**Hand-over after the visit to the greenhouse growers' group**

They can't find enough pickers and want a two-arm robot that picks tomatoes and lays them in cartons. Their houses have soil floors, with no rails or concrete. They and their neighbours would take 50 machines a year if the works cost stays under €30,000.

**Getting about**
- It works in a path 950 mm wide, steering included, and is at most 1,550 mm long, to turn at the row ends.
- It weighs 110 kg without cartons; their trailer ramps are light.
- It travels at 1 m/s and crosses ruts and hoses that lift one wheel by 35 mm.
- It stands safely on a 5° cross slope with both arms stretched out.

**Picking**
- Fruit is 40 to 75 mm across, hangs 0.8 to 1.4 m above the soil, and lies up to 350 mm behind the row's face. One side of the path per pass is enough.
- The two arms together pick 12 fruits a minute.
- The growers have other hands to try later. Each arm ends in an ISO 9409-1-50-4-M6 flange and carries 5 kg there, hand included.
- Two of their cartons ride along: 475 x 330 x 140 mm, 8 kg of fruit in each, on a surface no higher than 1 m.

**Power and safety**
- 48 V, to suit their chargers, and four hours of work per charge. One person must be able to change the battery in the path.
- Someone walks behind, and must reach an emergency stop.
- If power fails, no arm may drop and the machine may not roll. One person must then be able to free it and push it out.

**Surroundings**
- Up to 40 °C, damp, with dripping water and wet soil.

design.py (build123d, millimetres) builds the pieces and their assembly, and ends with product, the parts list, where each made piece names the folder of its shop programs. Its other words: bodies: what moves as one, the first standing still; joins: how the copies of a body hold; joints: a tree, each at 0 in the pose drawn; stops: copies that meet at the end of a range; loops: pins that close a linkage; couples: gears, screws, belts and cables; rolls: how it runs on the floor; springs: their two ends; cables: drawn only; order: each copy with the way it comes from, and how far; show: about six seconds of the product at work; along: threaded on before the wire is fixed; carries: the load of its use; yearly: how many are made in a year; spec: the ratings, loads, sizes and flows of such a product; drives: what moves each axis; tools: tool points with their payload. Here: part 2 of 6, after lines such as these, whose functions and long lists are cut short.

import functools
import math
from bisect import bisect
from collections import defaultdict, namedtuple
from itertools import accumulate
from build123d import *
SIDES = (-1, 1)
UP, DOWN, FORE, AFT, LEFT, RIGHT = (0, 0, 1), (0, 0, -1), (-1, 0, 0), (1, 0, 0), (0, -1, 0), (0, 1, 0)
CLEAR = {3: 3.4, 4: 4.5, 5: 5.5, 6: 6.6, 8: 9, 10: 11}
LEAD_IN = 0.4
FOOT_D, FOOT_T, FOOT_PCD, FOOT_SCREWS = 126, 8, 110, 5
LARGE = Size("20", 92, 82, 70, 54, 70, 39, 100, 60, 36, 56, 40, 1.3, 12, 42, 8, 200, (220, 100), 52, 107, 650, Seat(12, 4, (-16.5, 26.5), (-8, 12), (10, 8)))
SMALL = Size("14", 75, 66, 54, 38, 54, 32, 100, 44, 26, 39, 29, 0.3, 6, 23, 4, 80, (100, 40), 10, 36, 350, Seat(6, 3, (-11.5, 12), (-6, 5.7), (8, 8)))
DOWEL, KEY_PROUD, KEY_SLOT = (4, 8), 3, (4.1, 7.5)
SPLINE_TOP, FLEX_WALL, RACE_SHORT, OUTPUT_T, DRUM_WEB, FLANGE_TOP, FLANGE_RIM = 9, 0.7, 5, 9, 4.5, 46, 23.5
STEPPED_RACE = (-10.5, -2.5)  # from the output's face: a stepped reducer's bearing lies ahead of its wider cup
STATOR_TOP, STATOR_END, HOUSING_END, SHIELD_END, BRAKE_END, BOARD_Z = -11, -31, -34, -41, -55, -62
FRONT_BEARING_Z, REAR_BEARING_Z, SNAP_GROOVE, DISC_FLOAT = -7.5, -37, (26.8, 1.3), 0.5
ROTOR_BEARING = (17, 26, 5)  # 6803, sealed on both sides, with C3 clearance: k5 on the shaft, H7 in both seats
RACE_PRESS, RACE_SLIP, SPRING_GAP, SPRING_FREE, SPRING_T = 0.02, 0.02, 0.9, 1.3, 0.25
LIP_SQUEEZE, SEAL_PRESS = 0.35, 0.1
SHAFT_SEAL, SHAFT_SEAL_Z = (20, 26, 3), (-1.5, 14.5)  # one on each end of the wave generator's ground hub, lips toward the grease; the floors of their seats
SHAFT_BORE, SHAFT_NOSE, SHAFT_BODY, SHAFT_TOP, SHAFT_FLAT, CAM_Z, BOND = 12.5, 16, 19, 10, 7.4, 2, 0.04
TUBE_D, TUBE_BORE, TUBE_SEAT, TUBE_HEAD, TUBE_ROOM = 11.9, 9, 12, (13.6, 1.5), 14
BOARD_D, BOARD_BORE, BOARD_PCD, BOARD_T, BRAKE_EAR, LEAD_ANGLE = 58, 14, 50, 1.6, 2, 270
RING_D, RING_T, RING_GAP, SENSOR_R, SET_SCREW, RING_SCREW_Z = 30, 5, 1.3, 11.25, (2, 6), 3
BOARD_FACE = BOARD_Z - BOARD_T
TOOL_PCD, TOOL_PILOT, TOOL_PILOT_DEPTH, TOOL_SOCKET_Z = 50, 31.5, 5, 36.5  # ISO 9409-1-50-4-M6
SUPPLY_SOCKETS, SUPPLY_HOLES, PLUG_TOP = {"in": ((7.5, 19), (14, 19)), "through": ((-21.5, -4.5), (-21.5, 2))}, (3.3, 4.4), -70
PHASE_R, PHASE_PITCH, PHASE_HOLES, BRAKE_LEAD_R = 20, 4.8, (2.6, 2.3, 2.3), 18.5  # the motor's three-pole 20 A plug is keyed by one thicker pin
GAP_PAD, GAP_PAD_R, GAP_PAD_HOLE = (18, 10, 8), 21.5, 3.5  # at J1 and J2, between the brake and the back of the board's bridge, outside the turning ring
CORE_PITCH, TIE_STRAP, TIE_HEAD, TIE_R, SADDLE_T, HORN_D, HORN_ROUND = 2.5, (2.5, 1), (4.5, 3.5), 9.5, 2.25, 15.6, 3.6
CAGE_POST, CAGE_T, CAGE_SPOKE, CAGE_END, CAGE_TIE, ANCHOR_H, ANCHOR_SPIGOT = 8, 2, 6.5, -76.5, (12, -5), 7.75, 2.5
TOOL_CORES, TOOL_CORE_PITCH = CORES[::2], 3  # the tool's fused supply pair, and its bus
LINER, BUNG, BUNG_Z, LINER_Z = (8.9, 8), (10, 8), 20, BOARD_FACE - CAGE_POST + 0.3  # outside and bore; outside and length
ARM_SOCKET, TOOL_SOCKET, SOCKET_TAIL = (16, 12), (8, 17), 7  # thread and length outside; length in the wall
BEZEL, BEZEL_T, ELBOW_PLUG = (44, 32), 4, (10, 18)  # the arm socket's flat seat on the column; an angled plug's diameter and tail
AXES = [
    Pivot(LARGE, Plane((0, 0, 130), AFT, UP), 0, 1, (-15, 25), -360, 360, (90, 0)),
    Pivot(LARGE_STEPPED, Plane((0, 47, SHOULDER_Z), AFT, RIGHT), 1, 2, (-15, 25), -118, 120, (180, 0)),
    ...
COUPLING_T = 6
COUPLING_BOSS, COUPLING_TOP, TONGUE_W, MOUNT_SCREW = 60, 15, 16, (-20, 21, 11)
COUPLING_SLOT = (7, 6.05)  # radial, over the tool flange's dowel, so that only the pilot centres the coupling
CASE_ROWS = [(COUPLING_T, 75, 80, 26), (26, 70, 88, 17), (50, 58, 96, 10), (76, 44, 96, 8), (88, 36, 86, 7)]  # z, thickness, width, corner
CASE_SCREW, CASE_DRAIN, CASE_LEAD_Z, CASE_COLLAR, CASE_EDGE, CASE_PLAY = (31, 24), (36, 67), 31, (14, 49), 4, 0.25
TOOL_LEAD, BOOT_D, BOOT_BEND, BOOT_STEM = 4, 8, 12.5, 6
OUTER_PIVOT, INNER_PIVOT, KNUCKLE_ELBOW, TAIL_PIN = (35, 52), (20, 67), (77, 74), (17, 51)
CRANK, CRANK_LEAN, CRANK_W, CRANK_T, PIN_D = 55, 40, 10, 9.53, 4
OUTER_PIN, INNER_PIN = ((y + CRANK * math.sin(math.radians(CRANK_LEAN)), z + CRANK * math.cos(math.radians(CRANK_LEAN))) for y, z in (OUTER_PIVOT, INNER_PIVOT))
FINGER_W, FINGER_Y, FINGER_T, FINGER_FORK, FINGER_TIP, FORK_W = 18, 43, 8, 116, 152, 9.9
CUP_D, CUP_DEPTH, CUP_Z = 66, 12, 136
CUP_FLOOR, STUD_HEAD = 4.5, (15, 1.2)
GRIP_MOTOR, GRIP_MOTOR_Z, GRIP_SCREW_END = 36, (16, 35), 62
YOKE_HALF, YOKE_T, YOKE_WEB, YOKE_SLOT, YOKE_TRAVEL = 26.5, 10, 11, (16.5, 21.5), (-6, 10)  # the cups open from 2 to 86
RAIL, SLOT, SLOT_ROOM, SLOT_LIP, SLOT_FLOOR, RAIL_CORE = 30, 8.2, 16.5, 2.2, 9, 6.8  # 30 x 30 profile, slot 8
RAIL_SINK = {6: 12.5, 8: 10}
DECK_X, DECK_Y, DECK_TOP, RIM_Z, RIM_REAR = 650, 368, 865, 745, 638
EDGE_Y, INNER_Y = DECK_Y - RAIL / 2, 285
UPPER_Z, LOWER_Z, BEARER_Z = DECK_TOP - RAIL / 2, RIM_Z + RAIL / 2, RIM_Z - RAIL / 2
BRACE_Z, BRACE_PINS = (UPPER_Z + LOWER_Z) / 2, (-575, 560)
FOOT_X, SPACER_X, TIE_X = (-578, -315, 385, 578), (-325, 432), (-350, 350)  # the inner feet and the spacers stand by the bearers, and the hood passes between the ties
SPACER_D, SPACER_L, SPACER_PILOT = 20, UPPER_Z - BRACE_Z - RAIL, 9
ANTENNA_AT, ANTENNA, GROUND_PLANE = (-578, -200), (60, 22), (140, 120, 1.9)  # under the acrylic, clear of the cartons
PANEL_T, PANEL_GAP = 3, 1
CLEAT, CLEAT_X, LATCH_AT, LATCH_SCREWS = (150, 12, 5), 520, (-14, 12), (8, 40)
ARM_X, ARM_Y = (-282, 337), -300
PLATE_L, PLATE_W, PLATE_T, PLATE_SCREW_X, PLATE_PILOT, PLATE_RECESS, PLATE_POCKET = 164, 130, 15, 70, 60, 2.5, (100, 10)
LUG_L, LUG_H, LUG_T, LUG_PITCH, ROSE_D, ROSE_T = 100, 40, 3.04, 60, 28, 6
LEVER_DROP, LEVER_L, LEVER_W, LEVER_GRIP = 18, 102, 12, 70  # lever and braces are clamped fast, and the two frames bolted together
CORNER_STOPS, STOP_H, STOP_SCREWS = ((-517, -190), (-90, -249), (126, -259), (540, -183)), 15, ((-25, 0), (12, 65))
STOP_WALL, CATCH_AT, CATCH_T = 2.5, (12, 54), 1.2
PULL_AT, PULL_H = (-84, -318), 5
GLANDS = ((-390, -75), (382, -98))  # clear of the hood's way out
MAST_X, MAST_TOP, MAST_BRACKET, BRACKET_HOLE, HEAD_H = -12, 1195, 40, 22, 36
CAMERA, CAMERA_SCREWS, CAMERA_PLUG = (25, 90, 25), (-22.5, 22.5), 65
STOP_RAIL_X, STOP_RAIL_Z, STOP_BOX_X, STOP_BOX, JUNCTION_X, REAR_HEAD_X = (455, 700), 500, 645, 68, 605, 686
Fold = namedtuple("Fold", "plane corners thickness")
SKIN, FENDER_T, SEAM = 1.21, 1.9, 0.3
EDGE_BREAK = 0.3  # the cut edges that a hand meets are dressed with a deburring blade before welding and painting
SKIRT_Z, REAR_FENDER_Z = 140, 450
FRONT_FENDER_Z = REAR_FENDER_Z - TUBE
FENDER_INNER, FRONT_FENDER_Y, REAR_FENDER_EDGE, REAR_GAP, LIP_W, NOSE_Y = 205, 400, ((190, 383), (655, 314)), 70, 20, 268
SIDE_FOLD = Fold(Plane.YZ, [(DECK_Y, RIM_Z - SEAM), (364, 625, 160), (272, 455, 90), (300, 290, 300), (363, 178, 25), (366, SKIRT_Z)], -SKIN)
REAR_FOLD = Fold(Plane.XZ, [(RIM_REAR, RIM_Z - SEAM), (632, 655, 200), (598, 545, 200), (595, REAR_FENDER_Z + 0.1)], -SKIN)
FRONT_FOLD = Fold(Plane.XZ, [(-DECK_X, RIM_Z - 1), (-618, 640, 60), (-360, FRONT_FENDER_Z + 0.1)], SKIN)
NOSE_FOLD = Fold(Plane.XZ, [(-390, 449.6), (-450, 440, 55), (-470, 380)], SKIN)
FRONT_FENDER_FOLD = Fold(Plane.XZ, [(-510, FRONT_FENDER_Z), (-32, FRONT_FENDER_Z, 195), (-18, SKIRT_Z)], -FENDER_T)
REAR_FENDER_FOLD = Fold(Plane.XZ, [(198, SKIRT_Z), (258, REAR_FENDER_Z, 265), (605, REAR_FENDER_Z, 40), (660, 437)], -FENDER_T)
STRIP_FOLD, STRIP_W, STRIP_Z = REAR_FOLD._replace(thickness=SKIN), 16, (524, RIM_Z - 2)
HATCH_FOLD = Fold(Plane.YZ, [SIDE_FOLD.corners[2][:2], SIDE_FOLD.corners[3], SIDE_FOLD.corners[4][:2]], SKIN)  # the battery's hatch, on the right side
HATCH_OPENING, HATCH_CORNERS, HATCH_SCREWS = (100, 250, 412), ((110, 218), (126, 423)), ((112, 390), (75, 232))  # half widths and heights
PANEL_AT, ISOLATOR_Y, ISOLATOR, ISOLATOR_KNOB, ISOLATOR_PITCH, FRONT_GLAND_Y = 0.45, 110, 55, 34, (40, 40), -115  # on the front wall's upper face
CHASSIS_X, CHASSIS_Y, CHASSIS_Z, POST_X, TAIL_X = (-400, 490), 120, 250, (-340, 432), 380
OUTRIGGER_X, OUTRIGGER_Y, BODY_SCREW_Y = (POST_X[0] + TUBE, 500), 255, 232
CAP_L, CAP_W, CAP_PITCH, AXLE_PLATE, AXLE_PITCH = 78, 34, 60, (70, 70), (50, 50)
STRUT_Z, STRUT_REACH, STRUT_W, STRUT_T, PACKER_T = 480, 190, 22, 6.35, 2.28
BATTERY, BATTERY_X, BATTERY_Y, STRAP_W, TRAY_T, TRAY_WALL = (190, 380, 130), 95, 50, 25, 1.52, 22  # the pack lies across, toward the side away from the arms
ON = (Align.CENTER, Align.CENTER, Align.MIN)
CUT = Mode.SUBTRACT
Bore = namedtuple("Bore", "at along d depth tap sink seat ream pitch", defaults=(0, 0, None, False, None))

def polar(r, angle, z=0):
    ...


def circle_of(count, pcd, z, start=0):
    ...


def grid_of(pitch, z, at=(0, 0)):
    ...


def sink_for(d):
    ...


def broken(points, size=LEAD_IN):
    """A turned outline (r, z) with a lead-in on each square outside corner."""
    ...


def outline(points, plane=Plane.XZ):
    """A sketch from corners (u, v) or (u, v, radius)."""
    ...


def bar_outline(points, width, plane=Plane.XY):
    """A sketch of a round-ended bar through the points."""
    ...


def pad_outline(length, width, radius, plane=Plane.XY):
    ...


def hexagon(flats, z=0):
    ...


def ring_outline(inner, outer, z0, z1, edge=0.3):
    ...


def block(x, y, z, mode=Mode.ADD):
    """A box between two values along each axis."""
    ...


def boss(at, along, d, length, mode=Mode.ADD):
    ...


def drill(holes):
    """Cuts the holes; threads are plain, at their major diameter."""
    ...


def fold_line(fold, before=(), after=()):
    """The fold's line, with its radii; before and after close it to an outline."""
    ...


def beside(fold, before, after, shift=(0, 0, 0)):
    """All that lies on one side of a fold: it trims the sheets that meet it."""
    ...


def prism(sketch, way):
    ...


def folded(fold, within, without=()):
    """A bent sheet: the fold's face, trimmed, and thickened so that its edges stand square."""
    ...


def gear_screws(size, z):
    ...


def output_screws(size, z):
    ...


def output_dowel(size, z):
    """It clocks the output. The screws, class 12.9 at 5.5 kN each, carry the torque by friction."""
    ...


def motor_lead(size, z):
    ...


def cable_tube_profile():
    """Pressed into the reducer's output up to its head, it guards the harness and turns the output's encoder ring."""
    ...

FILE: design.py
def make_cable_tube():
    with BuildPart() as part:
        revolve(outline(cable_tube_profile()), Axis.Z)
    return part.part


def tail_bush_profile():
    """The cable tube's tail bearing: it finds its place on the tube, and is then bonded in the board's bore."""
    bore, seat, flange, face = TUBE_D / 2 + 0.025, BOARD_BORE / 2 - 0.1, 7.8, BOARD_Z - BOARD_T
    return broken([(bore, BOARD_Z + 0.8), (seat, BOARD_Z + 0.8), (seat, face), (flange, face), (flange, face - 0.9), (bore, face - 0.9)], 0.2)


def make_tail_bush():
    with BuildPart() as part:
        revolve(outline(tail_bush_profile()), Axis.Z)
    return part.part


def make_wave_spring():
    """It preloads the rotor's bearings, and is drawn at its free height."""
    r = ROTOR_BEARING[1] / 2
    wave = [(r * (k - 2) / 2, (SPRING_FREE - SPRING_T) * (k % 2)) for k in range(5)]
    with BuildPart() as part:
        extrude(outline(wave + [(x, z + SPRING_T) for x, z in wave[::-1]]), r, both=True)
        Cylinder(r - 0.15, 4 * SPRING_FREE, mode=Mode.INTERSECT)
        Cylinder(r - 1.5, 4 * SPRING_FREE, mode=CUT)
    return part.part


def phase_sockets():
    return [tuple(polar(PHASE_R, LEAD_ANGLE) + (n * PHASE_PITCH, 0, 0))[:2] for n in (-1, 0, 1)]


def board_sockets():
    """Place and hole of each pin's socket, as seen from the board's face."""
    rows = {**{name: zip(places, SUPPLY_HOLES) for name, places in SUPPLY_SOCKETS.items()}, "motor": zip(phase_sockets(), PHASE_HOLES)}
    return {name: [((x, -y), d) for (x, y), d in row] for name, row in rows.items()}


def make_joint_board():
    with BuildPart() as part:
        with BuildSketch():
            Circle(BOARD_D / 2)
            Circle(BOARD_BORE / 2, mode=CUT)
            with PolarLocations(BOARD_PCD / 2, 3):
                Circle(1.6, mode=CUT)
            for at, d in (socket for row in board_sockets().values() for socket in row):
                with Locations(at):
                    Circle(d / 2, mode=CUT)
        extrude(amount=BOARD_T)
    return part.part


def make_thermal_pad():
    """It leads the bridge's heat through the brake's body into the shield, and is drawn at its free thickness."""
    length, width, thick = GAP_PAD
    with BuildPart() as part:
        with BuildSketch():
            with Locations(polar(GAP_PAD_R, LEAD_ANGLE)):
                Rectangle(length, width)
            with Locations(*phase_sockets()):
                Circle(GAP_PAD_HOLE / 2, mode=CUT)
        extrude(amount=thick)
    return part.part


# A saddle's plane: the cores lie on it side by side, and x points to its free end.
CAGE_SADDLES = {"in": Plane((*CAGE_TIE, CAGE_END), LEFT, DOWN), "through": Plane((-TIE_R, 0, CAGE_END), FORE, DOWN)}
ANCHOR_SADDLE, SADDLE_W, CAGE_Z = Plane((TIE_R, 0, ANCHOR_H), AFT, UP), 3 * CORE_PITCH, BOARD_FACE - CAGE_POST


def saddle(plane):
    """A tongue whose wider end keeps the tie on."""
    side, neck = SADDLE_W / 2, TIE_STRAP[0] / 2 + 0.25
    half = [(-3, side), (neck, side), (neck, side + 1), (neck + 1.25, side + 1)]
    extrude(outline([(x, -y) for x, y in half] + half[::-1], plane), -SADDLE_T)


def make_harness_cage():
    """It stands still behind the turning ring: its horn leads the cores into the tube, and its saddles take their pull and twist off the plugs."""
    posts = [tuple(p)[:2] for p in circle_of(3, BOARD_PCD, 0)]
    with BuildPart() as part:
        for post in posts:
            extrude(bar_outline([(0, 0), post], CAGE_SPOKE, Plane.XY.offset(CAGE_Z)), -CAGE_T)
        boss((0, 0, CAGE_Z), DOWN, HORN_D - 2, CAGE_T, CUT)
        revolve(outline([(LINER[1] / 2, CAGE_Z), (HORN_D / 2, CAGE_Z), (HORN_D / 2, CAGE_END), (LINER[1] / 2, CAGE_END, HORN_ROUND)]), Axis.Z)
        block((HORN_D / 2 - 0.75, CAGE_TIE[0] + SADDLE_W / 2), (-CAGE_SPOKE / 2, CAGE_SPOKE / 2), (CAGE_END, CAGE_Z))
        for plane in CAGE_SADDLES.values():
            saddle(plane)
        drill([Bore((*post, CAGE_Z), DOWN, CLEAR[3], CAGE_T + 1) for post in posts])
    return part.part


def make_lead_anchor():
    """Bonded in the drum's bore, it turns with the output."""
    bore, spigot = LINER[1] / 2, TUBE_ROOM / 2 - 0.1
    with BuildPart() as part:
        revolve(outline([(bore, -ANCHOR_SPIGOT), (spigot - LEAD_IN, -ANCHOR_SPIGOT), (spigot, LEAD_IN - ANCHOR_SPIGOT), (spigot, 0), (HORN_D / 2, 0), (HORN_D / 2, ANCHOR_H),
                         (bore, ANCHOR_H, HORN_ROUND)]), Axis.Z)
        saddle(ANCHOR_SADDLE)
    return part.part


def make_cable_tie():
    """Drawn tight round a saddle and its cores."""
    (wide, thick), (head, proud), side = TIE_STRAP, TIE_HEAD, SADDLE_W / 2
    loop = lambda t: outline([(-side - t, -SADDLE_T - t), (side + t, -SADDLE_T - t), *((s * (side + t), CORE_PITCH + t, 1 + t) for s in SIDES[::-1])], Plane.YZ)
    with BuildPart() as part:
        extrude(loop(thick), wide / 2, both=True)
        block((-head / 2, head / 2), (-side - thick, -side - proud), (-head / 2, head / 2))
        extrude(loop(0), wide, both=True, mode=CUT)
    return part.part


def liner_length(axis):
    """It lies captive between the cage and the anchor, or J6's bung."""
    return math.floor((BUNG_Z if axis is AXES[5] else axis.size.length + DRUM_WEB - ANCHOR_SPIGOT) - LINER_Z)


def make_tube_liner(length):
    with BuildPart() as part:
        boss((0, 0, 0), UP, LINER[0], length)
        Hole(LINER[1] / 2)
    return part.part


def make_lead_bung():
    """Squeezed into the end of J6's tube, it grips the tool's two leads."""
    d, length = BUNG
    with BuildPart() as part:
        Cylinder(d / 2, length, align=ON)
        chamfer(part.edges().filter_by(GeomType.CIRCLE), 2 * LEAD_IN)
        for s, (core, _) in zip(SIDES, TOOL_CORES):
            boss((s * TOOL_CORE_PITCH / 2, 0, 0), UP, core, length, CUT)
    return part.part


def make_ring(inner, outer, z0, z1):
    with BuildPart() as part:
        revolve(ring_outline(inner / 2, outer / 2, z0, z1), Axis.Z)
    return part.part


def make_rotor_bearing(ring):
    """The inner (-1) or outer (1) ring."""
    face, wide, race = ROTOR_BEARING[ring > 0] / 2, ROTOR_BEARING[2], 10 + ring * 0.02
    balls = [(race, 0.7 * wide), (race + 1, wide / 2), (race, 0.3 * wide)]
    with BuildPart() as part:
        revolve(outline([(race, 0), (face - ring * 0.3, 0), (face, 0.3), (face, wide - 0.3), (face - ring * 0.3, wide), (race, wide), *balls]), Axis.Z)
    return part.part


def hub_flat(z0, z1):
    """The flat in a bore that the rotor shaft drives."""
    block((-4, 4), (SHAFT_FLAT, SHAFT_NOSE / 2 + 0.5), (z0 + 0.5, z1 - 0.5))


def make_wave_generator(size):
    """Its hub shuts the front bearing's inner ring in against the shaft's shoulder, and runs in both shaft seals."""
    with BuildPart() as part:
        revolve(ring_outline(SHAFT_NOSE / 2, size.teeth / 2 - 0.9, CAM_Z + 0.3, SHAFT_TOP), Axis.Z)
        revolve(ring_outline(ROTOR_BEARING[0] / 2 + 0.1, SHAFT_SEAL[0] / 2, FRONT_BEARING_Z + ROTOR_BEARING[2], SHAFT_SEAL_Z[1]), Axis.Z)
        hub_flat(CAM_Z + 0.3, SHAFT_TOP)
    return part.part


def make_snap_ring():
    """It takes the wave generator's thrust on the front bearing, against the housing's lip."""
    with BuildPart() as part:
        revolve(ring_outline(SNAP_GROOVE[0] / 2 - 1.75, SNAP_GROOVE[0] / 2, -1.2, 0, 0.05), Axis.Z, 335)
    return part.part


def make_encoder_ring(bore):
    """Its coded face is z = 0."""
    with BuildPart() as part:
        revolve(ring_outline((bore + 0.02) / 2, RING_D / 2, 0, RING_T), Axis.Z)
        boss((0, 0, RING_SCREW_Z), RIGHT, SET_SCREW[0], RING_D, CUT)
    return part.part


def circular_spline_holes(size):
    return [Bore(p, UP, 3, SPLINE_TOP + 1, tap=SPLINE_TOP) if size.step else Bore(p, UP, CLEAR[3], SPLINE_TOP + 1) for p in gear_screws(size, 0)]


def make_circular_spline(size):
    with BuildPart() as part:
        revolve(ring_outline(size.teeth / 2, size.gear / 2, 0, SPLINE_TOP), Axis.Z)
        drill(circular_spline_holes(size))
    return part.part


def raceway(size, r):
    z = size.length + (sum(STEPPED_RACE) / 2 if size.step else 1 - OUTPUT_T)
    return [(r, z - 2), (r + 1.2, z), (r, z + 2)]


def make_output_bearing(size):
    """The outer ring of the crossed roller bearing."""
    r, top = size.case / 2, size.length - RACE_SHORT
    with BuildPart() as part:
        revolve(outline([(r - 7, SPLINE_TOP), (r, SPLINE_TOP), (r, top - 0.5), (r - 0.5, top), (r - 7, top), *raceway(size, r - 7)[::-1]]), Axis.Z)
        with Locations(*gear_screws(size, top)):
            Hole(CLEAR[3] / 2)
    return part.part


def make_stepped_bearing(size):
    """The outer ring of the crossed roller bearing, on a sleeve round the cup; its foot comes fastened to the circular spline."""
    r, foot, room, (low, top) = size.case / 2, size.gear / 2, size.teeth / 2 + 1, (size.length + z for z in STEPPED_RACE)
    with BuildPart() as part:
        revolve(outline([(room, SPLINE_TOP), (foot, SPLINE_TOP), (foot, size.step), (r, size.step), (r, top - 0.5), (r - 0.5, top), (r - 7, top), *raceway(size, r - 7)[::-1],
                         (r - 7, low), (room, low)]), Axis.Z)
    return part.part


def flexspline_holes(size):
    return [*(Bore(p, DOWN, 4, OUTPUT_T + 1, tap=OUTPUT_T + 0.5) for p in output_screws(size, size.length)), Bore(output_dowel(size, size.length).origin, DOWN, DOWEL[0] - 0.02, DOWEL[1] / 2)]


def make_flexspline(size):
    """The flexible cup with the bearing's inner ring, which is the output, and the hub for the cable tube and the inner shaft seal."""
    ring, cup, bore, top, hub = size.case / 2 - 7.1, size.teeth / 2 - 0.1, TUBE_SEAT / 2, size.length, SMALL.length - OUTPUT_T - 1
    back = top + STEPPED_RACE[0] - 0.8 if size.step else top - OUTPUT_T - 3
    floor = back - FLEX_WALL if size.step else top - OUTPUT_T
    seal, seat, mouth = SHAFT_SEAL[1] / 2, SHAFT_SEAL_Z[1], SHAFT_SEAL_Z[1] - SHAFT_SEAL[2]
    bell = [(bore + 1, hub), (bore + 1, seat + 1), (seal - 1.5, seat + 1), (seal - 1.5, seat), (seal, seat), (seal, mouth), (seal + 1.5, mouth), (seal + 1.5, seat + 2), (bore + 3, seat + 4)]
    with BuildPart() as part:
        revolve(outline([(cup - FLEX_WALL, 2.5), (cup, 2.5), (cup, back), (ring, back), *raceway(size, ring), (ring, top - LEAD_IN),
                         (ring - LEAD_IN, top), (bore, top), (bore, hub), *bell, (bore + 3, floor), (cup - FLEX_WALL, floor)]), Axis.Z)
        boss((0, 0, SMALL.length), UP, TUBE_ROOM, top, CUT)
        drill(flexspline_holes(size))
    return part.part


def make_stator(size):
    with BuildPart() as part:
        revolve(ring_outline(size.rotor / 2 + 0.4, size.stator / 2, STATOR_END, STATOR_TOP), Axis.Z)
        with Locations((0, 0, STATOR_END)), PolarLocations(size.rotor / 2, 12, 15):
            Box(5, 1.5, STATOR_TOP - STATOR_END, align=ON, mode=CUT)
    return part.part


def make_brake(size):
    """Its plate is held by the board's standoffs; the magnet is notched for them and for the motor's leads."""
    with BuildPart() as part:
        revolve(ring_outline(10.5, size.brake / 2, BRAKE_END, SHIELD_END), Axis.Z)
        for p in circle_of(3, BOARD_PCD, SHIELD_END):
            extrude(bar_outline([(p.X * 0.6, p.Y * 0.6), (p.X, p.Y)], 6.5, Plane.XY.offset(SHIELD_END)), BRAKE_EAR, DOWN)
            boss(p, DOWN, CLEAR[3], BRAKE_EAR, CUT)
            boss(p - (0, 0, BRAKE_EAR), DOWN, 8.4, SHIELD_END - BRAKE_END, CUT)
        extrude(bar_outline([tuple(motor_lead(size, 0) * k)[:2] for k in (1, 2)], size.lead_hole, Plane.XY.offset(SHIELD_END)), SHIELD_END - BRAKE_END, DOWN, mode=CUT)
        boss((0, 0, SHIELD_END - 3), DOWN, size.disc + 0.6, 2.2, CUT)
    return part.part


def make_brake_disc(size):
    """Its hub floats along the shaft's flat, so the disc finds its own place between plate and armature."""
    with BuildPart() as part:
        revolve(ring_outline(SHAFT_NOSE / 2, 10.2, BRAKE_END, SHIELD_END - DISC_FLOAT, 0.1), Axis.Z)
        revolve(ring_outline(9, size.disc / 2, SHIELD_END - 5.1, SHIELD_END - 3.1), Axis.Z)
        hub_flat(BRAKE_END, SHIELD_END - DISC_FLOAT)
    return part.part


def lip_seal(d, floor):
    """3 x 3 in section, on a shaft of that diameter; its lip points to -z."""
    r = d / 2
    lip, rim = r - LIP_SQUEEZE, r + 3 + SEAL_PRESS
    section = [(lip, 2.7), (r + 0.5, 2.8), (r + 1.4, 0.9), (r + 2.2, 0.9), (r + 2.2, 2.8), (rim, 2.8), (rim, 0.3), (r + 2.7, 0), (r + 1, 0), (lip, 2.2)]
    with BuildPart() as part:
        revolve(outline([(x, floor - z) for x, z in section]), Axis.Z)
    return part.part


def make_lip_seal(size):
    return lip_seal(size.case, 3.5)


def make_shaft_seal():
    return lip_seal(SHAFT_SEAL[0], 0)


STANDOFF_L, STANDOFF_STUD, STANDOFF_TAP = SHIELD_END - BRAKE_EAR - BOARD_Z, 5.5, 6


def make_standoff(length):
    with BuildPart() as part:
        extrude(hexagon(5), length)
        boss((0, 0, 0), DOWN, 3, STANDOFF_STUD)
        boss((0, 0, length), DOWN, 3, STANDOFF_TAP, CUT)
    return part.part


def make_socket(thread, length, seat=0):
    """A panel socket with the coupling nut of its plug; a lead ends on the contacts at each of its ends."""
    with BuildPart() as part:
        extrude(hexagon(thread + 3), 3)
        boss((0, 0, 0), DOWN, thread, seat + SOCKET_TAIL)
        boss((0, 0, 3), UP, thread + 2, length - 3)
    return part.part


def make_socket_bezel():
    with BuildPart() as part:
        extrude(pad_outline(*BEZEL, 6), -2 * BEZEL_T)
        fillet(part.edges().group_by(Axis.Z)[-1], 2)
        boss((-BEZEL[0], 0, -BEZEL_T - LARGE.skin / 2), AFT, LARGE.skin, 2 * BEZEL[0], CUT)
        Hole(ARM_SOCKET[0] / 2 + 0.25)
    return part.part


def make_elbow_plug():
    """Moulded on its lead, which leaves along x."""
    d, tail = ELBOW_PLUG
    with BuildPart() as part:
        revolve(outline([(-d / 2, d / 2), (-d / 2, d - 0.2, 2), (tail / 2, d - 0.2), (tail, d - 2), (tail, d / 2)]), Axis((0, 0, d / 2), AFT))
        boss((0, 0, 0), UP, d - 2, d / 2)
    return part.part


def make_lead_boot():
    """It grips the gripper's lead, and bends it toward x."""
    with BuildPart() as part:
        with BuildSketch() as ring:
            Circle(BOOT_D / 2)
            Circle(TOOL_LEAD / 2, mode=CUT)
        extrude(ring.sketch, -BOOT_STEM)
        revolve(ring.sketch, Axis((BOOT_BEND, 0, 0), RIGHT), 90)
    return part.part


def make_plug(thread, length):
    with BuildPart() as part:
        revolve(outline([(thread * 0.3, length), (thread * 0.65, length), (thread * 0.65, length + thread * 0.7), (thread * 0.42, length + thread * 1.2), (thread * 0.3, length + thread * 1.2)]), Axis.Z)
    return part.part


# ======================================================================== gripper
def case_holes(side):
    """The pivot pins lie captive between the floors of these seats."""
    return [Bore((0, s * y, z), (side, 0, 0), PIN_D + 0.02, 20.6, ream=True) for y, z in (OUTER_PIVOT, INNER_PIVOT) for s in SIDES]


def mount_screws():
    """From the back, they hold the finished gripper on the coupling's tongue, which carries J6's torque."""
    x, y, z = MOUNT_SCREW
    return [Vector(x, s * y, z) for s in SIDES]

@functools.cache
def gripper_case():
    play, motor = CASE_PLAY, GRIP_MOTOR / 2 + 0.1
    with BuildPart() as part:
        loft([pad_outline(thick, wide, corner, Plane.XY.offset(z)).face() for z, thick, wide, corner in CASE_ROWS])
        fillet(part.edges().group_by(Axis.Z)[-1], CASE_EDGE)
        boss((0, 0, CASE_LEAD_Z), LEFT, *CASE_COLLAR)
        block((-TONGUE_W / 2, TONGUE_W / 2 + play), (-COUPLING_BOSS / 2 - 0.1, COUPLING_BOSS / 2 + 0.1), (0, COUPLING_TOP + 1), CUT)
        for p in mount_screws():
            boss(p, AFT, CLEAR[4], -p.X, CUT)
            boss(p, FORE, 7.4, 30, CUT)
        block((-motor, motor), (-motor, motor), (GRIP_MOTOR_Z[0] - 0.1, GRIP_MOTOR_Z[1] + 0.1), CUT)
        block((-FINGER_W / 2 - play, FINGER_W / 2 + play), (-YOKE_HALF - play, YOKE_HALF + play), (GRIP_MOTOR_Z[1], GRIP_SCREW_END + 1), CUT)
        for side in SIDES:
            slot = [(side * y, z) for y, z in ((9, 38), (26, 38), (34, 44), (60, 44), (60, 95), (9, 95))]
            extrude(outline(slot, Plane.YZ), CRANK_T / 2 + play, both=True, mode=CUT)
        boss((0, 0, CASE_LEAD_Z), LEFT, TOOL_LEAD + 1, 60, CUT)
        boss((0, -CASE_COLLAR[1], CASE_LEAD_Z), RIGHT, BOOT_D + 0.1, BOOT_STEM, CUT)
    return part.part


def case_half(side):
    with BuildPart() as part:
        add(gripper_case())
        split(bisect_by=Plane.YZ, keep=Keep.TOP if side > 0 else Keep.BOTTOM)
        drill(case_holes(side))
        for y, z in (OUTER_PIVOT, CASE_DRAIN):
            for s in SIDES:
                boss((0, s * y, z), (side, 0, 0), PIN_D - 1, 32, CUT)
        for y in (-CASE_SCREW[0], CASE_SCREW[0]):
            boss((0, y, CASE_SCREW[1]), (side, 0, 0), 3.9 if side > 0 else 2.8, 13, CUT)
            if side > 0:
                boss((6, y, CASE_SCREW[1]), AFT, 7.4, 40, CUT)
    return part.part


def make_gripper_front():
    return case_half(1)


def make_gripper_back():
    return case_half(-1)


def coupling_profile():
    pilot, skin = TOOL_PILOT / 2 - 0.02, SMALL.skin / 2
    return broken([(10, -3), (pilot, -3), (pilot, 0), (skin, 0), (skin, COUPLING_T), (COUPLING_BOSS / 2, COUPLING_T), (COUPLING_BOSS / 2, COUPLING_TOP), (10, COUPLING_TOP)])


def coupling_holes():
    return ([Bore(p, DOWN, CLEAR[6], COUPLING_T + 1, sink=sink_for(6)) for p in circle_of(4, TOOL_PCD, COUPLING_T, 45)]
            + [Bore((-TONGUE_W / 2, p.Y, p.Z), AFT, 4, TONGUE_W + 1, tap=10) for p in mount_screws()])


def make_coupling():
    with BuildPart() as part:
        revolve(outline(coupling_profile()), Axis.Z)
        for side in SIDES:
            block((side * TONGUE_W / 2, side * COUPLING_BOSS), (-COUPLING_BOSS, COUPLING_BOSS), (COUPLING_T, COUPLING_TOP), CUT)
        drill(coupling_holes())
        with BuildSketch(), Locations((TOOL_PCD / 2, 0)):
            SlotOverall(*COUPLING_SLOT)
        extrude(amount=COUPLING_T, mode=CUT)
    return part.part


def pin_hole(at, width, tight):
    return Bore((width / 2, *at), FORE, PIN_D + (-0.02 if tight else 0.03), width + 2, ream=True)


def outer_knuckle_holes():
    return [pin_hole(TAIL_PIN, CRANK_T, True), pin_hole(OUTER_PIVOT, CRANK_T, False), pin_hole(OUTER_PIN, CRANK_T, False)]


def make_outer_knuckle():
    with BuildPart() as part:
        extrude(bar_outline([TAIL_PIN, OUTER_PIVOT, KNUCKLE_ELBOW, OUTER_PIN], CRANK_W, Plane.YZ), CRANK_T / 2, both=True)
        drill(outer_knuckle_holes())
    return part.part


def inner_knuckle_holes():
    return [pin_hole(INNER_PIVOT, CRANK_T, False), pin_hole(INNER_PIN, CRANK_T, False)]


def make_inner_knuckle():
    with BuildPart() as part:
        extrude(bar_outline([INNER_PIVOT, INNER_PIN], CRANK_W, Plane.YZ), CRANK_T / 2, both=True)
        drill(inner_knuckle_holes())
    return part.part


FINGER_OUTLINE = [(FINGER_Y, FINGER_TIP, 1), (FINGER_Y, 113, 5), (OUTER_PIN[0], OUTER_PIN[1] - 8.5, 5), (OUTER_PIN[0] + 8.5, OUTER_PIN[1], 5),
                  (FINGER_Y + FINGER_T, 122, 6), (FINGER_Y + FINGER_T, FINGER_TIP, 3)]


def finger_holes():
    return [pin_hole(OUTER_PIN, FINGER_W, True), pin_hole(INNER_PIN, FINGER_W, True), Bore((0, FINGER_Y, CUP_Z), RIGHT, 4, FINGER_T + 3, tap=FINGER_T + 1.5),
            *(Bore((s * FINGER_W / 4, FINGER_Y, CUP_Z + 9), RIGHT, 3, FINGER_T + 1) for s in SIDES)]


def make_finger():
    with BuildPart() as part:
        extrude(outline(FINGER_OUTLINE, Plane.YZ), FINGER_W / 2, both=True)
        block((-FORK_W / 2, FORK_W / 2), (0, 100), (0, FINGER_FORK), CUT)
        drill(finger_holes())
    return part.part


def cup_section():
    """Half the cup's section; z runs from the finger toward the fruit."""
    r, flat = CUP_D / 2, 9
    with BuildSketch(Plane.XZ) as sketch:
        with BuildLine():
            Polyline((flat, CUP_FLOOR), (0, CUP_FLOOR), (0, 0), (flat, 0))
            TangentArc((flat, 0), (r - 0.1, CUP_DEPTH - 3), tangent=(1, 0))
            Polyline((r - 0.1, CUP_DEPTH - 3), (r, CUP_DEPTH), (r - 2, CUP_DEPTH))
            TangentArc((flat, CUP_FLOOR), (r - 2, CUP_DEPTH), tangent=(1, 0))
        make_face()
    return sketch.sketch


def make_cup_stud():
    with BuildPart() as part:
        with BuildSketch():
            Circle(STUD_HEAD[0] / 2)
            with PolarLocations(5, 4):
                Circle(1.5, mode=CUT)
        extrude(amount=STUD_HEAD[1])
        boss((0, 0, 0), DOWN, 4, FINGER_T)
    return part.part


def make_cup():
    """It is moulded over its stud, so that only silicone meets the fruit."""
    with BuildPart() as part:
        revolve(cup_section(), Axis.Z)
        add(make_cup_stud(), mode=CUT)
    return part.part


def yoke_holes():
    return [Bore((0, 0, YOKE_T / 2), DOWN, 6, YOKE_T + 4, tap=YOKE_T + 2)]


def make_yoke():
    with BuildPart() as part:
        extrude(pad_outline(2 * YOKE_HALF, YOKE_T, 1, Plane.YZ), FINGER_W / 2, both=True)
        for side in SIDES:
            block((-FORK_W / 2, FORK_W / 2), (side * YOKE_WEB, side * 30), (-YOKE_T, YOKE_T), CUT)
            extrude(bar_outline([(side * y, 0) for y in YOKE_SLOT], PIN_D + 0.1, Plane.YZ), FINGER_W, both=True, mode=CUT)
        drill(yoke_holes())
    return part.part


def make_gripper_motor():
    with BuildPart() as part:
        extrude(pad_outline(GRIP_MOTOR, GRIP_MOTOR, 5, Plane.XY.offset(GRIP_MOTOR_Z[0])), GRIP_MOTOR_Z[1] - GRIP_MOTOR_Z[0])
        boss((0, 0, GRIP_MOTOR_Z[1]), DOWN, 8.1, 12.1, CUT)
    return part.part


def make_gripper_screw():
    with BuildPart() as part:
        boss((0, 0, GRIP_MOTOR_Z[1] - 12), UP, 8, 12.5)
        boss((0, 0, GRIP_MOTOR_Z[1]), UP, 6, GRIP_SCREW_END - GRIP_MOTOR_Z[1])
        chamfer(part.edges().sort_by(Axis.Z)[-1], 0.6)
    return part.part


# ======================================================================== body: right-hand sheets, mirrored for the left
def plan(points):
    return prism(outline(points, Plane.XY), UP)


def between_sides(gap=0.1):
    """The room between the side sheets, on the right."""
    return beside(SIDE_FOLD, [(-60, RIM_Z + 9), (DECK_Y, RIM_Z + 9)], [(-60, SKIRT_Z)], (0, -SKIN * 1.13 - gap, 0))


def dressed(blank, free=lambda edge: not edge.is_closed):
    """A cut sheet with its free edges broken; screw holes stay as cut."""
    with BuildPart() as part:
        add(blank)
        cuts = [face.edges() for face in part.faces() if face.area < FENDER_T * face.outer_wire().length / 2]
        chamfer([edge for edge in part.edges() if sum(edge in cut for cut in cuts) == 1 and free(edge)], EDGE_BREAK)
    return part.part


def on_outer_face(edge, fold):
    middle, across = edge.center(), fold.plane.z_dir
    return fold_line(fold).distance_to(middle - across * middle.dot(across)) < SKIN / 2


def free_on_side(edge):
    """The rim and the skirt on both faces, and the tub's two corners on the outer face."""
    z = edge.center().Z
    return (edge.length > SKIN and not SKIRT_Z + 1 < z < RIM_Z - RAIL - 2) or (z > REAR_FENDER_Z + 1 and on_outer_face(edge, SIDE_FOLD))


def side_sheet(openings=()):
    notch = [(POST_X[0] - RAIL / 2 - 1, RIM_Z + 9), (POST_X[0] - RAIL / 2 - 1, RIM_Z - RAIL - 1), (POST_X[0] + RAIL / 2 + 2, RIM_Z - RAIL - 1), (POST_X[0] + 60, RIM_Z - 22),
             (POST_X[1] - 60, RIM_Z - 22), (POST_X[1] - RAIL / 2 - 2, RIM_Z - RAIL - 1), (POST_X[1] + RAIL / 2 + 3, RIM_Z - RAIL - 1), (POST_X[1] + 56, RIM_Z + 9)]
    ahead = beside(FRONT_FOLD, [(-800, RIM_Z + 9), (-DECK_X, RIM_Z + 9)], [(-360, 100), (-800, 100)])
    behind = beside(REAR_FOLD, [(800, RIM_Z + 9), (RIM_REAR, RIM_Z + 9)], [(595, 100), (800, 100)])
    front_arch = beside(FRONT_FENDER_FOLD, [(-510, 100)], [(-18, 100)], (0.1, 0, SEAM))
    rear_arch = beside(REAR_FENDER_FOLD, [(198, 100)], [(660, 100)], (-0.1, 0, SEAM))
    with BuildPart() as part:
        add(folded(SIDE_FOLD, plan([(-700, 0), (700, 0), (700, 500), (-700, 500)]), [ahead, behind, front_arch, rear_arch, prism(outline(notch), RIGHT), *openings]))
    return part.part


def hatch_screws():
    """On the side's outer face, with z outward: two on the flat above the opening's middle, two on the flat below it."""
    places = []
    for (half, z), (y0, z0, *_), (y1, z1, *_) in zip(HATCH_SCREWS, HATCH_FOLD.corners, HATCH_FOLD.corners[1:]):
        places += [Plane((BATTERY_X + s * half, y0 + (y1 - y0) * (z - z0) / (z1 - z0), z), AFT, (0, z0 - z1, y1 - y0)) for s in SIDES]
    return places


def hatch_nut_holes():
    return [Bore(p.origin, -p.z_dir, CLINCH[4][0], SKIN + 1) for p in hatch_screws()]


def pierce(plane, d):
    return Solid.make_cylinder(d / 2, 10, plane.offset(-5))


def right_side_blank():
    half, z0, z1 = HATCH_OPENING
    with BuildPart() as part:
        add(side_sheet([prism(pad_outline(2 * half, z1 - z0, 5, Plane((BATTERY_X, 0, (z0 + z1) / 2), AFT, LEFT)), RIGHT)]))
        drill(hatch_nut_holes())
    return part.part


def make_right_side():
    return dressed(right_side_blank(), free_on_side)


def battery_hatch_blank():
    shape = outline([(BATTERY_X + s * half, z, 8) for s in SIDES for half, z in HATCH_CORNERS[::s]])
    with BuildPart() as part:
        add(folded(HATCH_FOLD, prism(shape, RIGHT), [pierce(p, 5) for p in hatch_screws()]))
    return part.part


def make_battery_hatch():
    return dressed(battery_hatch_blank())


@functools.cache
def rear_wall_blank():
    notch = [(-100, 800), (-100, 400), (REAR_GAP, 400), (REAR_GAP, REAR_FENDER_Z + 4), (42, 492), (22, 522), (0, 522), (0, 800)]
    with BuildPart() as part:
        add(folded(REAR_FOLD, between_sides(), [prism(outline(notch, Plane.YZ), AFT)]))
    return part.part


def make_right_rear_wall():
    return dressed(rear_wall_blank())


def seam_strip_blank():
    """It covers the joint of the two rear walls."""
    with BuildPart() as part:
        add(folded(STRIP_FOLD, prism(outline([(s * STRIP_W / 2, z) for s in SIDES for z in STRIP_Z[::s]], Plane.YZ), AFT)))
    return part.part


def make_seam_strip():
    return dressed(seam_strip_blank())


def on_front_wall(y, up=0):
    """A plane on the wall's upper face: x to the right, z outward."""
    top, knee = (Vector(c[0], y, c[1]) for c in FRONT_FOLD.corners[:2])
    rise = (top - knee).normalized()
    return Plane(top + (knee - top) * PANEL_AT + rise * up, RIGHT, rise.cross(Vector(RIGHT)))


def isolator_screws():
    return [on_front_wall(ISOLATOR_Y + p.X, p.Y) for p in grid_of(ISOLATOR_PITCH, 0)]


def front_wall_blank():
    holes = [pierce(on_front_wall(ISOLATOR_Y), ISOLATOR_KNOB + 2), pierce(on_front_wall(FRONT_GLAND_Y), 16.5),
             *(pierce(p, CLEAR[4]) for p in isolator_screws()), *(pierce(on_front_wall(y), CLEAR[3]) for y in CAMERA_SCREWS)]
    outside = beside(SIDE_FOLD, [(500, RIM_Z + 9), (DECK_Y, RIM_Z + 9)], [(500, SKIRT_Z)], (0, -SKIN * 1.13, 0))
    with BuildPart() as part:
        add(folded(FRONT_FOLD, plan([(-700, -450), (0, -450), (0, 450), (-700, 450)]), [outside, outside.mirror(Plane.XZ), *holes]))
    return part.part


def make_front_wall():
    return dressed(front_wall_blank(), lambda edge: edge.geom_type == GeomType.LINE and (edge.length > DECK_Y or on_outer_face(edge, FRONT_FOLD)))  # rim, lower edge and corners


def nose_blank():
    with BuildPart() as part:
        add(folded(NOSE_FOLD, plan([(-600, -NOSE_Y), (-391.4, -NOSE_Y), (-391.4, NOSE_Y), (-600, NOSE_Y)])))
    return part.part


def make_nose():
    return dressed(nose_blank())


def make_nose_cheek():
    with BuildPart() as part:
        extrude(Face(fold_line(NOSE_FOLD, after=[(-400, 380), (-400, FRONT_FENDER_Z + 0.1), (FRONT_FOLD.corners[-1][0] - 0.2, FRONT_FENDER_Z + 0.1)])), SKIN / 2, both=True)
    return part.part


def fender_hole(k):
    return Solid.make_cylinder(4, 400, Plane((OUTRIGGER_X[k], BODY_SCREW_Y, 300)))


@functools.cache
def front_fender_blank():
    with BuildPart() as part:
        add(folded(FRONT_FENDER_FOLD, plan([(-506, FRONT_FENDER_Y, 8), (-385, 278), (-385, FENDER_INNER), (-260, FENDER_INNER), (-200, 255), (-45, 262), (-14, 345), (-14, FRONT_FENDER_Y)]), [fender_hole(0)]))
    return part.part


def make_right_front_fender():
    return dressed(front_fender_blank())


@functools.cache
def rear_fender_blank():
    (x0, y0), (x1, y1) = REAR_FENDER_EDGE
    with BuildPart() as part:
        add(folded(REAR_FENDER_FOLD, plan([(x0, y0), (x0, 340), (232, 272), (300, 255, 200), (450, FENDER_INNER), (578, FENDER_INNER, 10), (578, REAR_GAP), (x1, REAR_GAP, 4), (x1, y1, 36)]), [fender_hole(1)]))
    return part.part


def make_right_rear_fender():
    return dressed(rear_fender_blank())


@functools.cache
def fender_lip_blank():
    (x0, y0), (x1, y1) = REAR_FENDER_EDGE
    edge = Plane((x0, y0, 0), (x1 - x0, y1 - y0, 0), (y1 - y0, x0 - x1, 0))
    toe, knee, heel, _ = REAR_FENDER_FOLD.corners
    rise = math.atan2(knee[1] - toe[1], knee[0] - toe[0])
    under = [Fold(Plane.XZ, [(toe[0] + w / math.sin(rise), toe[1] + 0.01), (knee[0] + w * math.tan(rise / 2), knee[1] - w, knee[2] - w), (heel[0] - 10, heel[1] - w)], 0) for w in (FENDER_T + 0.25, LIP_W)]
    band = Face.make_rect(1600, 1600, edge).intersect(beside(under[0], [], [(heel[0] - 10, heel[1] - 6), (heel[0] - 4 - 2 * LIP_W, heel[1] - 2 * LIP_W), (heel[0] - 60, toe[1] + 0.01)])).face()
    with BuildPart() as part:
        extrude(band.cut(beside(under[1], [(under[1].corners[0][0], 100)], [(700, heel[1] - LIP_W - 0.01), (700, 100)])).face(), SKIN, edge.z_dir)
    return part.part


def make_right_fender_lip():
    return dressed(fender_lip_blank())


def left_hand(piece):
    with BuildPart() as part:
        add(piece)
        mirror(about=Plane.XZ, mode=Mode.REPLACE)
    return part.part


def make_left_side():
    return left_hand(dressed(side_sheet(), free_on_side))


def make_left_rear_wall():
    return left_hand(make_right_rear_wall())


def make_left_front_fender():
    return left_hand(make_right_front_fender())


def make_left_rear_fender():
    return left_hand(make_right_rear_fender())


def make_left_fender_lip():
    return left_hand(make_right_fender_lip())


# ======================================================================== deck: rails lie along their own x
def rail_section():
    """The outline with its four slots, and the corner voids."""
    half, room, floor = RAIL / 2, SLOT_ROOM / 2, RAIL / 2 - SLOT_FLOOR
    slot = [(SLOT / 2, half), (SLOT / 2, half - SLOT_LIP), (room, half - SLOT_LIP), (room, floor + 3.4), (room - 3.4, floor)]
    corner = [(half - 2 + 2 * math.cos(math.radians(a)), half - 2 + 2 * math.sin(math.radians(a))) for a in (0, 45, 90)]
    void = [(9.7, 9.7), (13.5, 9.7), (13.5, 13.5), (9.7, 13.5)]
    turns = [(1, 0), (0, 1), (-1, 0), (0, -1)]
    return ([(u * c - v * s, u * s + v * c) for c, s in turns for u, v in corner + slot + [(-u, v) for u, v in slot[::-1]]],
            [[(u * c - v * s, u * s + v * c) for u, v in void] for c, s in turns])


def cross_hole(x, along, d):
    return Bore(Vector(x, 0, 0) - Vector(along) * (RAIL / 2), along, CLEAR[d], RAIL + 1, seat=({6: 11, 8: 14}[d], RAIL_SINK[d]))


def end_taps(x0, x1):
    return [Bore((x0, 0, 0), AFT, 8, 22, tap=18), Bore((x1, 0, 0), FORE, 8, 22, tap=18)]


Cut = namedtuple("Cut", "ends holes")
OPEN_ENDED, END_BREAK = ("End rail", "Bearer", "Side brace", "Camera mast", "Stop rail", "Chassis rail", "Outrigger"), 0.25  # sawn ends that lie open are brushed
LONG_YS = (-EDGE_Y, -INNER_Y, INNER_Y, EDGE_Y)
UPPER_ENDS, LOWER_ENDS, TIE_ENDS = (RAIL - DECK_X, DECK_X - RAIL), (RAIL - DECK_X, RIM_REAR - RAIL), (RAIL / 2 - INNER_Y, INNER_Y - RAIL / 2)
STOP_BOX_SCREWS, JUNCTION_SCREWS = (STOP_BOX_X - 20, STOP_BOX_X + 17), (JUNCTION_X - 35, JUNCTION_X - 12)
CAP_YS, STOP_RAIL_FEET = [s * CHASSIS_Y + e * CAP_PITCH / 2 for s in SIDES for e in SIDES], [OUTRIGGER_X[1] + s * CAP_PITCH / 2 for s in SIDES]
FOOT_ENDS = (0, UPPER_Z - LOWER_Z - RAIL)
RAILS = {
    "Upper side rail": Cut(UPPER_ENDS, end_taps(*UPPER_ENDS) + [cross_hole(x, DOWN, 6) for x in SPACER_X]),
    "Upper inner rail": Cut(UPPER_ENDS, end_taps(*UPPER_ENDS) + [cross_hole(x, LEFT, 8) for x in TIE_X] + [cross_hole(s * x, DOWN, 8) for x in FOOT_X[1:] for s in SIDES]),  # one rail for both sides
    "Lower rail": Cut(LOWER_ENDS, end_taps(*LOWER_ENDS)),
    "Front sleeper": Cut((LOWER_ENDS[0], FOOT_X[1] + RAIL / 2), end_taps(*LOWER_ENDS)[:1] + [cross_hole(x, UP, 8) for x in FOOT_X[:2]]),
    "Rear sleeper": Cut((FOOT_X[2] - RAIL / 2, LOWER_ENDS[1]), end_taps(*LOWER_ENDS)[1:] + [cross_hole(x, UP, 8) for x in FOOT_X[2:]]),
    "End rail": Cut((-DECK_Y, DECK_Y), [cross_hole(y, RIGHT, 8) for y in LONG_YS]),
    "Tie rail": Cut(TIE_ENDS, end_taps(*TIE_ENDS)),
    "Middle rail": Cut((TIE_ENDS[0] + 0.5, TIE_ENDS[1] - 0.5), []),  # it bears the panels' joint, and lifts out after two screws
    "Bearer": Cut((-DECK_Y, DECK_Y), [cross_hole(y, UP, 6) for y in LONG_YS] + [cross_hole(y, DOWN, 6) for y in CAP_YS]),
    "Side brace": Cut((BRACE_PINS[0] - RAIL / 2, BRACE_PINS[1] + RAIL / 2), [Bore((x, 0, RAIL / 2), DOWN, SPACER_PILOT, RAIL + 1) for x in SPACER_X]),
    "Deck foot": Cut(FOOT_ENDS, end_taps(*FOOT_ENDS)),
    "Camera mast": Cut((BRACE_Z - RAIL / 2, MAST_TOP), [cross_hole(z, LEFT, 6) for z in (BRACE_Z, UPPER_Z)]),
    "Stop rail": Cut(STOP_RAIL_X, [cross_hole(x, UP, 6) for x in STOP_BOX_SCREWS] + [cross_hole(x, DOWN, 6) for x in (*STOP_RAIL_FEET, *JUNCTION_SCREWS)]),
}


def rail(name):
    (x0, x1), (rim, voids) = RAILS[name].ends, rail_section()
    with BuildPart() as part:
        with BuildSketch(Plane.YZ.offset(x0)):
            Polygon(*rim, align=None)
            for void in voids:
                Polygon(*void, align=None, mode=CUT)
            Circle(RAIL_CORE / 2, mode=CUT)
        extrude(amount=x1 - x0)
        if name in OPEN_ENDED:
            chamfer(part.faces().filter_by(Axis.X).edges(), END_BREAK)
        drill(RAILS[name].holes)
    return part.part


def make_upper_side_rail():
    return rail("Upper side rail")


def make_upper_inner_rail():
    return rail("Upper inner rail")


def make_lower_rail():
    return rail("Lower rail")


def make_front_sleeper():
    return rail("Front sleeper")


def make_rear_sleeper():
    return rail("Rear sleeper")


def make_end_rail():
    return rail("End rail")


def make_tie_rail():
    return rail("Tie rail")


def make_middle_rail():
    return rail("Middle rail")


def make_bearer():
    return rail("Bearer")


def make_side_brace():
    return rail("Side brace")


def make_deck_foot():
    return rail("Deck foot")


def make_camera_mast():
    return rail("Camera mast")


def make_stop_rail():
    return rail("Stop rail")


def rail_spacer_profile():
    pilot = SPACER_PILOT / 2 - 0.05
    return broken([(CLEAR[6] / 2, -2), (pilot, -2), (pilot, 0), (SPACER_D / 2, 0), (SPACER_D / 2, SPACER_L), (CLEAR[6] / 2, SPACER_L)], 0.3)


def make_rail_spacer():
    # Under each arm, two of them lead its moment from the side rail down to the bearer
    with BuildPart() as part:
        revolve(outline(rail_spacer_profile()), Axis.Z)
    return part.part


def strut_eyes():
    return [(-STRUT_REACH, BEARER_Z - STRUT_Z), (0, 0), (STRUT_REACH, BEARER_Z - STRUT_Z)]


def make_deck_strut():
    # A vee from the left post up to the bearer, under the arm and by the right post: the three make a truss
    with BuildPart() as part:
        with BuildSketch():
            add(bar_outline(strut_eyes(), STRUT_W))
            with Locations(*strut_eyes()):
                Circle(CLEAR[6] / 2, mode=CUT)
        extrude(amount=STRUT_T)
    return part.part


def make_strut_packer():
    return steel_plate(STRUT_W, STRUT_W, [((0, 0), CLEAR[6])], PACKER_T)


def ground_plane_screws():
    return [(RAIL / 2 - DECK_X - ANTENNA_AT[0], s * 40) for s in SIDES]


def make_ground_plane():
    length, width, thickness = GROUND_PLANE
    return steel_plate(length, width, [((0, 0), 16.5), *((p, CLEAR[6]) for p in ground_plane_screws())], thickness)


def make_antenna():
    d, high = ANTENNA
    with BuildPart() as part:
        revolve(outline([(0, -10), (8, -10), (8, 0), (d / 2, 0), (d / 2, high, 8), (0, high)]), Axis.Z)
    return part.part


def make_slot_nut():
    """Slot 8, M6; z = 0 is the rail's face."""
    half = [(3.9, -0.5), (3.9, -SLOT_LIP), (7.7, -SLOT_LIP), (7.7, -4.8), (4.4, -8.2)]
    with BuildPart() as part:
        extrude(outline(half + [(-u, v) for u, v in half[::-1]], Plane.YZ), 9, both=True)
        Hole(3)
    return part.part


PLATE_SCREWS, PLATE_SINK = [Vector(s * PLATE_SCREW_X, -y - ARM_Y, PLATE_T) for s in SIDES for y in (EDGE_Y, INNER_Y)], 6.5


def arm_plate_holes():
    return ([Bore(p, DOWN, CLEAR[6], PLATE_T + 1, seat=(11, PLATE_SINK)) for p in PLATE_SCREWS]
            + [Bore(p, DOWN, 5, 11.5, tap=10) for p in circle_of(FOOT_SCREWS, FOOT_PCD, PLATE_T, -90)])


def make_arm_plate():
    with BuildPart() as part:
        extrude(pad_outline(PLATE_L, PLATE_W, 3), PLATE_T)
        boss((0, 0, PLATE_T), DOWN, PLATE_PILOT, PLATE_RECESS, CUT)
        boss((0, 0, 0), UP, *PLATE_POCKET, CUT)
        drill(arm_plate_holes())
    return part.part


def corner_stop_screws(z):
    return [Vector(x + u, y + v, z) for x, y in CORNER_STOPS for u, v in STOP_SCREWS]


def latch_screws(z):
    return [Vector(x + LATCH_AT[0], y + LATCH_AT[1] + v, z) for x, y in CORNER_STOPS for v in LATCH_SCREWS]


def deck_panel(k):
    x0, x1 = ((-DECK_X, -PANEL_GAP / 2), (PANEL_GAP / 2, DECK_X))[k]
    with BuildPart() as part:
        with BuildSketch():
            with Locations(((x0 + x1) / 2, 0)):
                RectangleRounded(x1 - x0, 2 * DECK_Y - 1, 2)
            with Locations((ARM_X[k], ARM_Y - 10)):
                RectangleRounded(PLATE_L + 2, PLATE_W + 22, 4, mode=CUT)
            with Locations(GLANDS[k]):
                Circle(8.25, mode=CUT)
            with Locations(*[p for p in corner_stop_screws(0) if x0 < p.X < x1]):
                Circle(2, mode=CUT)
            with Locations(*[p for p in latch_screws(0) if x0 < p.X < x1]):
                Circle(CLEAR[3] / 2, mode=CUT)
        extrude(amount=PANEL_T)
    return part.part


def make_front_panel():
    return deck_panel(0)


def make_rear_panel():
    return deck_panel(1)


def make_panel_cleat():
    # Two under each panel drop between the inner rails, so that it lifts off but can't slide
    with BuildPart() as part:
        extrude(pad_outline(*CLEAT[:2], 3), CLEAT[2])
    return part.part


def corner_stop_outline(inset=0):
    half, back, leg, tip = 48 - inset, 10 - inset, (inset - 2, 26 - inset), 84 - inset
    return outline([(-half, -back, 1.5), (half, -back, 1.5), (half, back, 1.5), (leg[1], back, 2), (leg[1], tip, 1.5), (leg[0], tip, 1.5), (leg[0], back, 2), (-half, back, 1.5)], Plane.XY)


def make_corner_stop():
    with BuildPart() as part:
        extrude(corner_stop_outline(), STOP_H)
        extrude(corner_stop_outline(STOP_WALL), STOP_H - STOP_WALL, mode=CUT)  # hollow from below, with a boss for each screw
        for at in (*STOP_SCREWS, CATCH_AT):
            boss((*at, 0), UP, 9, STOP_H)
        for at in STOP_SCREWS:
            boss((*at, 0), UP, 2.8, 11, CUT)
        boss((*CATCH_AT, 0), UP, 2.8, STOP_H, CUT)
    return part.part


def make_latch_catch():
    with BuildPart() as part:
        extrude(outline([(-5, 0), (9, 0, 2), (9, 5, 2), (5.5, 5), (5.5, 5 - CATCH_T), (9 - CATCH_T, 5 - CATCH_T, 0.8), (9 - CATCH_T, CATCH_T, 0.8), (-5, CATCH_T)], Plane.YZ), 6, both=True)
        Hole(1.95)
    return part.part


def make_toggle_latch():
    with BuildPart() as part:
        extrude(outline([(0, 0), (48, 0), (48, 3), (26, 3), (22, 15), (36, 18), (62, 15), (63, 18), (36, 23, 20), (4, 22, 8)], Plane.YZ), 8, both=True)
        for y, z in ((9, 14), (19, 17)):
            boss((-11, y, z), AFT, 6, 22)
        block((-5, 5), (-1, 16), (3, 18), CUT)
        for y in LATCH_SCREWS:
            boss((0, y, 0), UP, 3, 3, CUT)
    return part.part


def make_panel_pull():
    with BuildPart() as part:
        extrude(pad_outline(34, 24, 2), PULL_H)
    return part.part


def make_brace_lug():
    """Its origin lies on the frame rail's slot; the ear reaches to the brace's."""
    reach, top = UPPER_Z - BRACE_Z, RAIL / 2 - 3
    with BuildPart() as part:
        with BuildSketch():
            add(outline([(-LUG_L / 2, top, 2), (-LUG_L / 2, top - LUG_H, 2), (-20, top - LUG_H, 3), (-12, -reach - 13, 10), (12, -reach - 13, 10), (20, top - LUG_H, 3),
                         (LUG_L / 2, top - LUG_H, 2), (LUG_L / 2, top, 2)], Plane.XY))
            with Locations((-LUG_PITCH / 2, 0), (LUG_PITCH / 2, 0), (0, -reach)):
                Circle(CLEAR[6] / 2, mode=CUT)
        extrude(amount=LUG_T)
    return part.part


def rose_profile():
    return broken([(CLEAR[6] / 2, 0), (ROSE_D / 2, 0), (ROSE_D / 2, ROSE_T - 1.5), (ROSE_D / 2 - 1.5, ROSE_T), (CLEAR[6] / 2, ROSE_T)])


def make_brace_rose():
    with BuildPart() as part:
        revolve(outline(rose_profile()), Axis.Z)
    return part.part


def make_deck_lever():
    with BuildPart() as part:
        with BuildSketch():
            add(bar_outline([(0, 0), (-22, -LEVER_DROP), (LEVER_W / 2 + 1.5 - LEVER_L, -LEVER_DROP)], LEVER_W))
            Circle(11)
            Circle(CLEAR[6] / 2, mode=CUT)
        extrude(amount=LUG_T)
    return part.part


def make_lever_grip():
    with BuildPart() as part:
        extrude(pad_outline(LEVER_W + 4, 7, 2.5, Plane.YZ), -LEVER_GRIP - 4)
        fillet(part.edges().group_by(Axis.X)[0], 2)
        block((-LEVER_GRIP, 0), (-LEVER_W / 2 - 0.1, LEVER_W / 2 + 0.1), (-LUG_T / 2 - 0.1, LUG_T / 2 + 0.1), CUT)
        with Locations((-LEVER_GRIP / 2, 0)), GridLocations(LEVER_GRIP / 2, 0, 2, 1):
            Hole(2)
    return part.part


def make_mast_bracket():
    """A cast corner bracket 40 x 40 for slot 8; its corner is the origin."""
    with BuildPart() as part:
        extrude(outline([(0, 0), (-MAST_BRACKET, 0), (-MAST_BRACKET, -3), (-3, -MAST_BRACKET), (0, -MAST_BRACKET)], Plane.YZ), 14, both=True)
        block((-11.5, 11.5), (-MAST_BRACKET, -3), (-MAST_BRACKET, -3), CUT)
        drill([Bore((0, -BRACKET_HOLE, 0), DOWN, CLEAR[6], 4), Bore((0, 0, -BRACKET_HOLE), LEFT, CLEAR[6], 4)])
    return part.part

def make_ball_head():
    with BuildPart() as part:
        revolve(outline([(0, 0), (12, 0), (12, 20, 4), (0, 20)]), Axis.Z)
        with Locations((0, 0, 19)):
            Sphere(7.5)
        boss((0, 0, -8), UP, 6, HEAD_H + 8)
        boss((0, 0, HEAD_H), DOWN, 22, 5)
        boss((0, 0, HEAD_H), UP, 6.35, 5)  # tripod thread 1/4-20
        boss((0, 0, 11), RIGHT, 5, 16)
        boss((0, 15, 11), RIGHT, 12, 6)
    return part.part


def make_camera_plug():
    with BuildPart() as part:
        extrude(pad_outline(7, 12, 3, Plane((0, -CAMERA_PLUG, CAMERA[2] / 2), AFT, RIGHT)), CAMERA_PLUG - CAMERA[1] / 2 + 2)
        chamfer(part.edges().group_by(Axis.Y)[0], 1)
    return part.part


def make_camera():
    """It looks along +x, and stands on its tripod thread."""
    deep, wide, high = CAMERA
    with BuildPart() as part:
        with BuildSketch(Plane.YZ.offset(-deep / 2)), Locations((0, high / 2)):
            SlotOverall(wide, high)
        extrude(amount=deep)
        fillet(part.edges().group_by(Axis.X)[0], 4)
        with BuildSketch(Plane.YZ.offset(deep / 2)), Locations((0, high / 2)):
            SlotOverall(wide - 5, high - 5)
        extrude(amount=-2, mode=CUT)
        boss((0, 0, 0), UP, 6.35, 7, CUT)
        for y in CAMERA_SCREWS:
            boss((-deep / 2, y, high / 2), AFT, 3, 6, CUT)
        add(make_camera_plug(), mode=CUT)
    return part.part


def make_camera_window():
    deep, wide, high = CAMERA
    with BuildPart() as part:
        with BuildSketch(Plane.YZ.offset(deep / 2)), Locations((0, high / 2)):
            SlotOverall(wide - 5, high - 5)
        extrude(amount=-2)
        for y, d in ((-32, 8), (-17, 9), (10, 7), (32, 9)):
            boss((deep / 2, y, high / 2), FORE, d, 0.8, CUT)
    return part.part
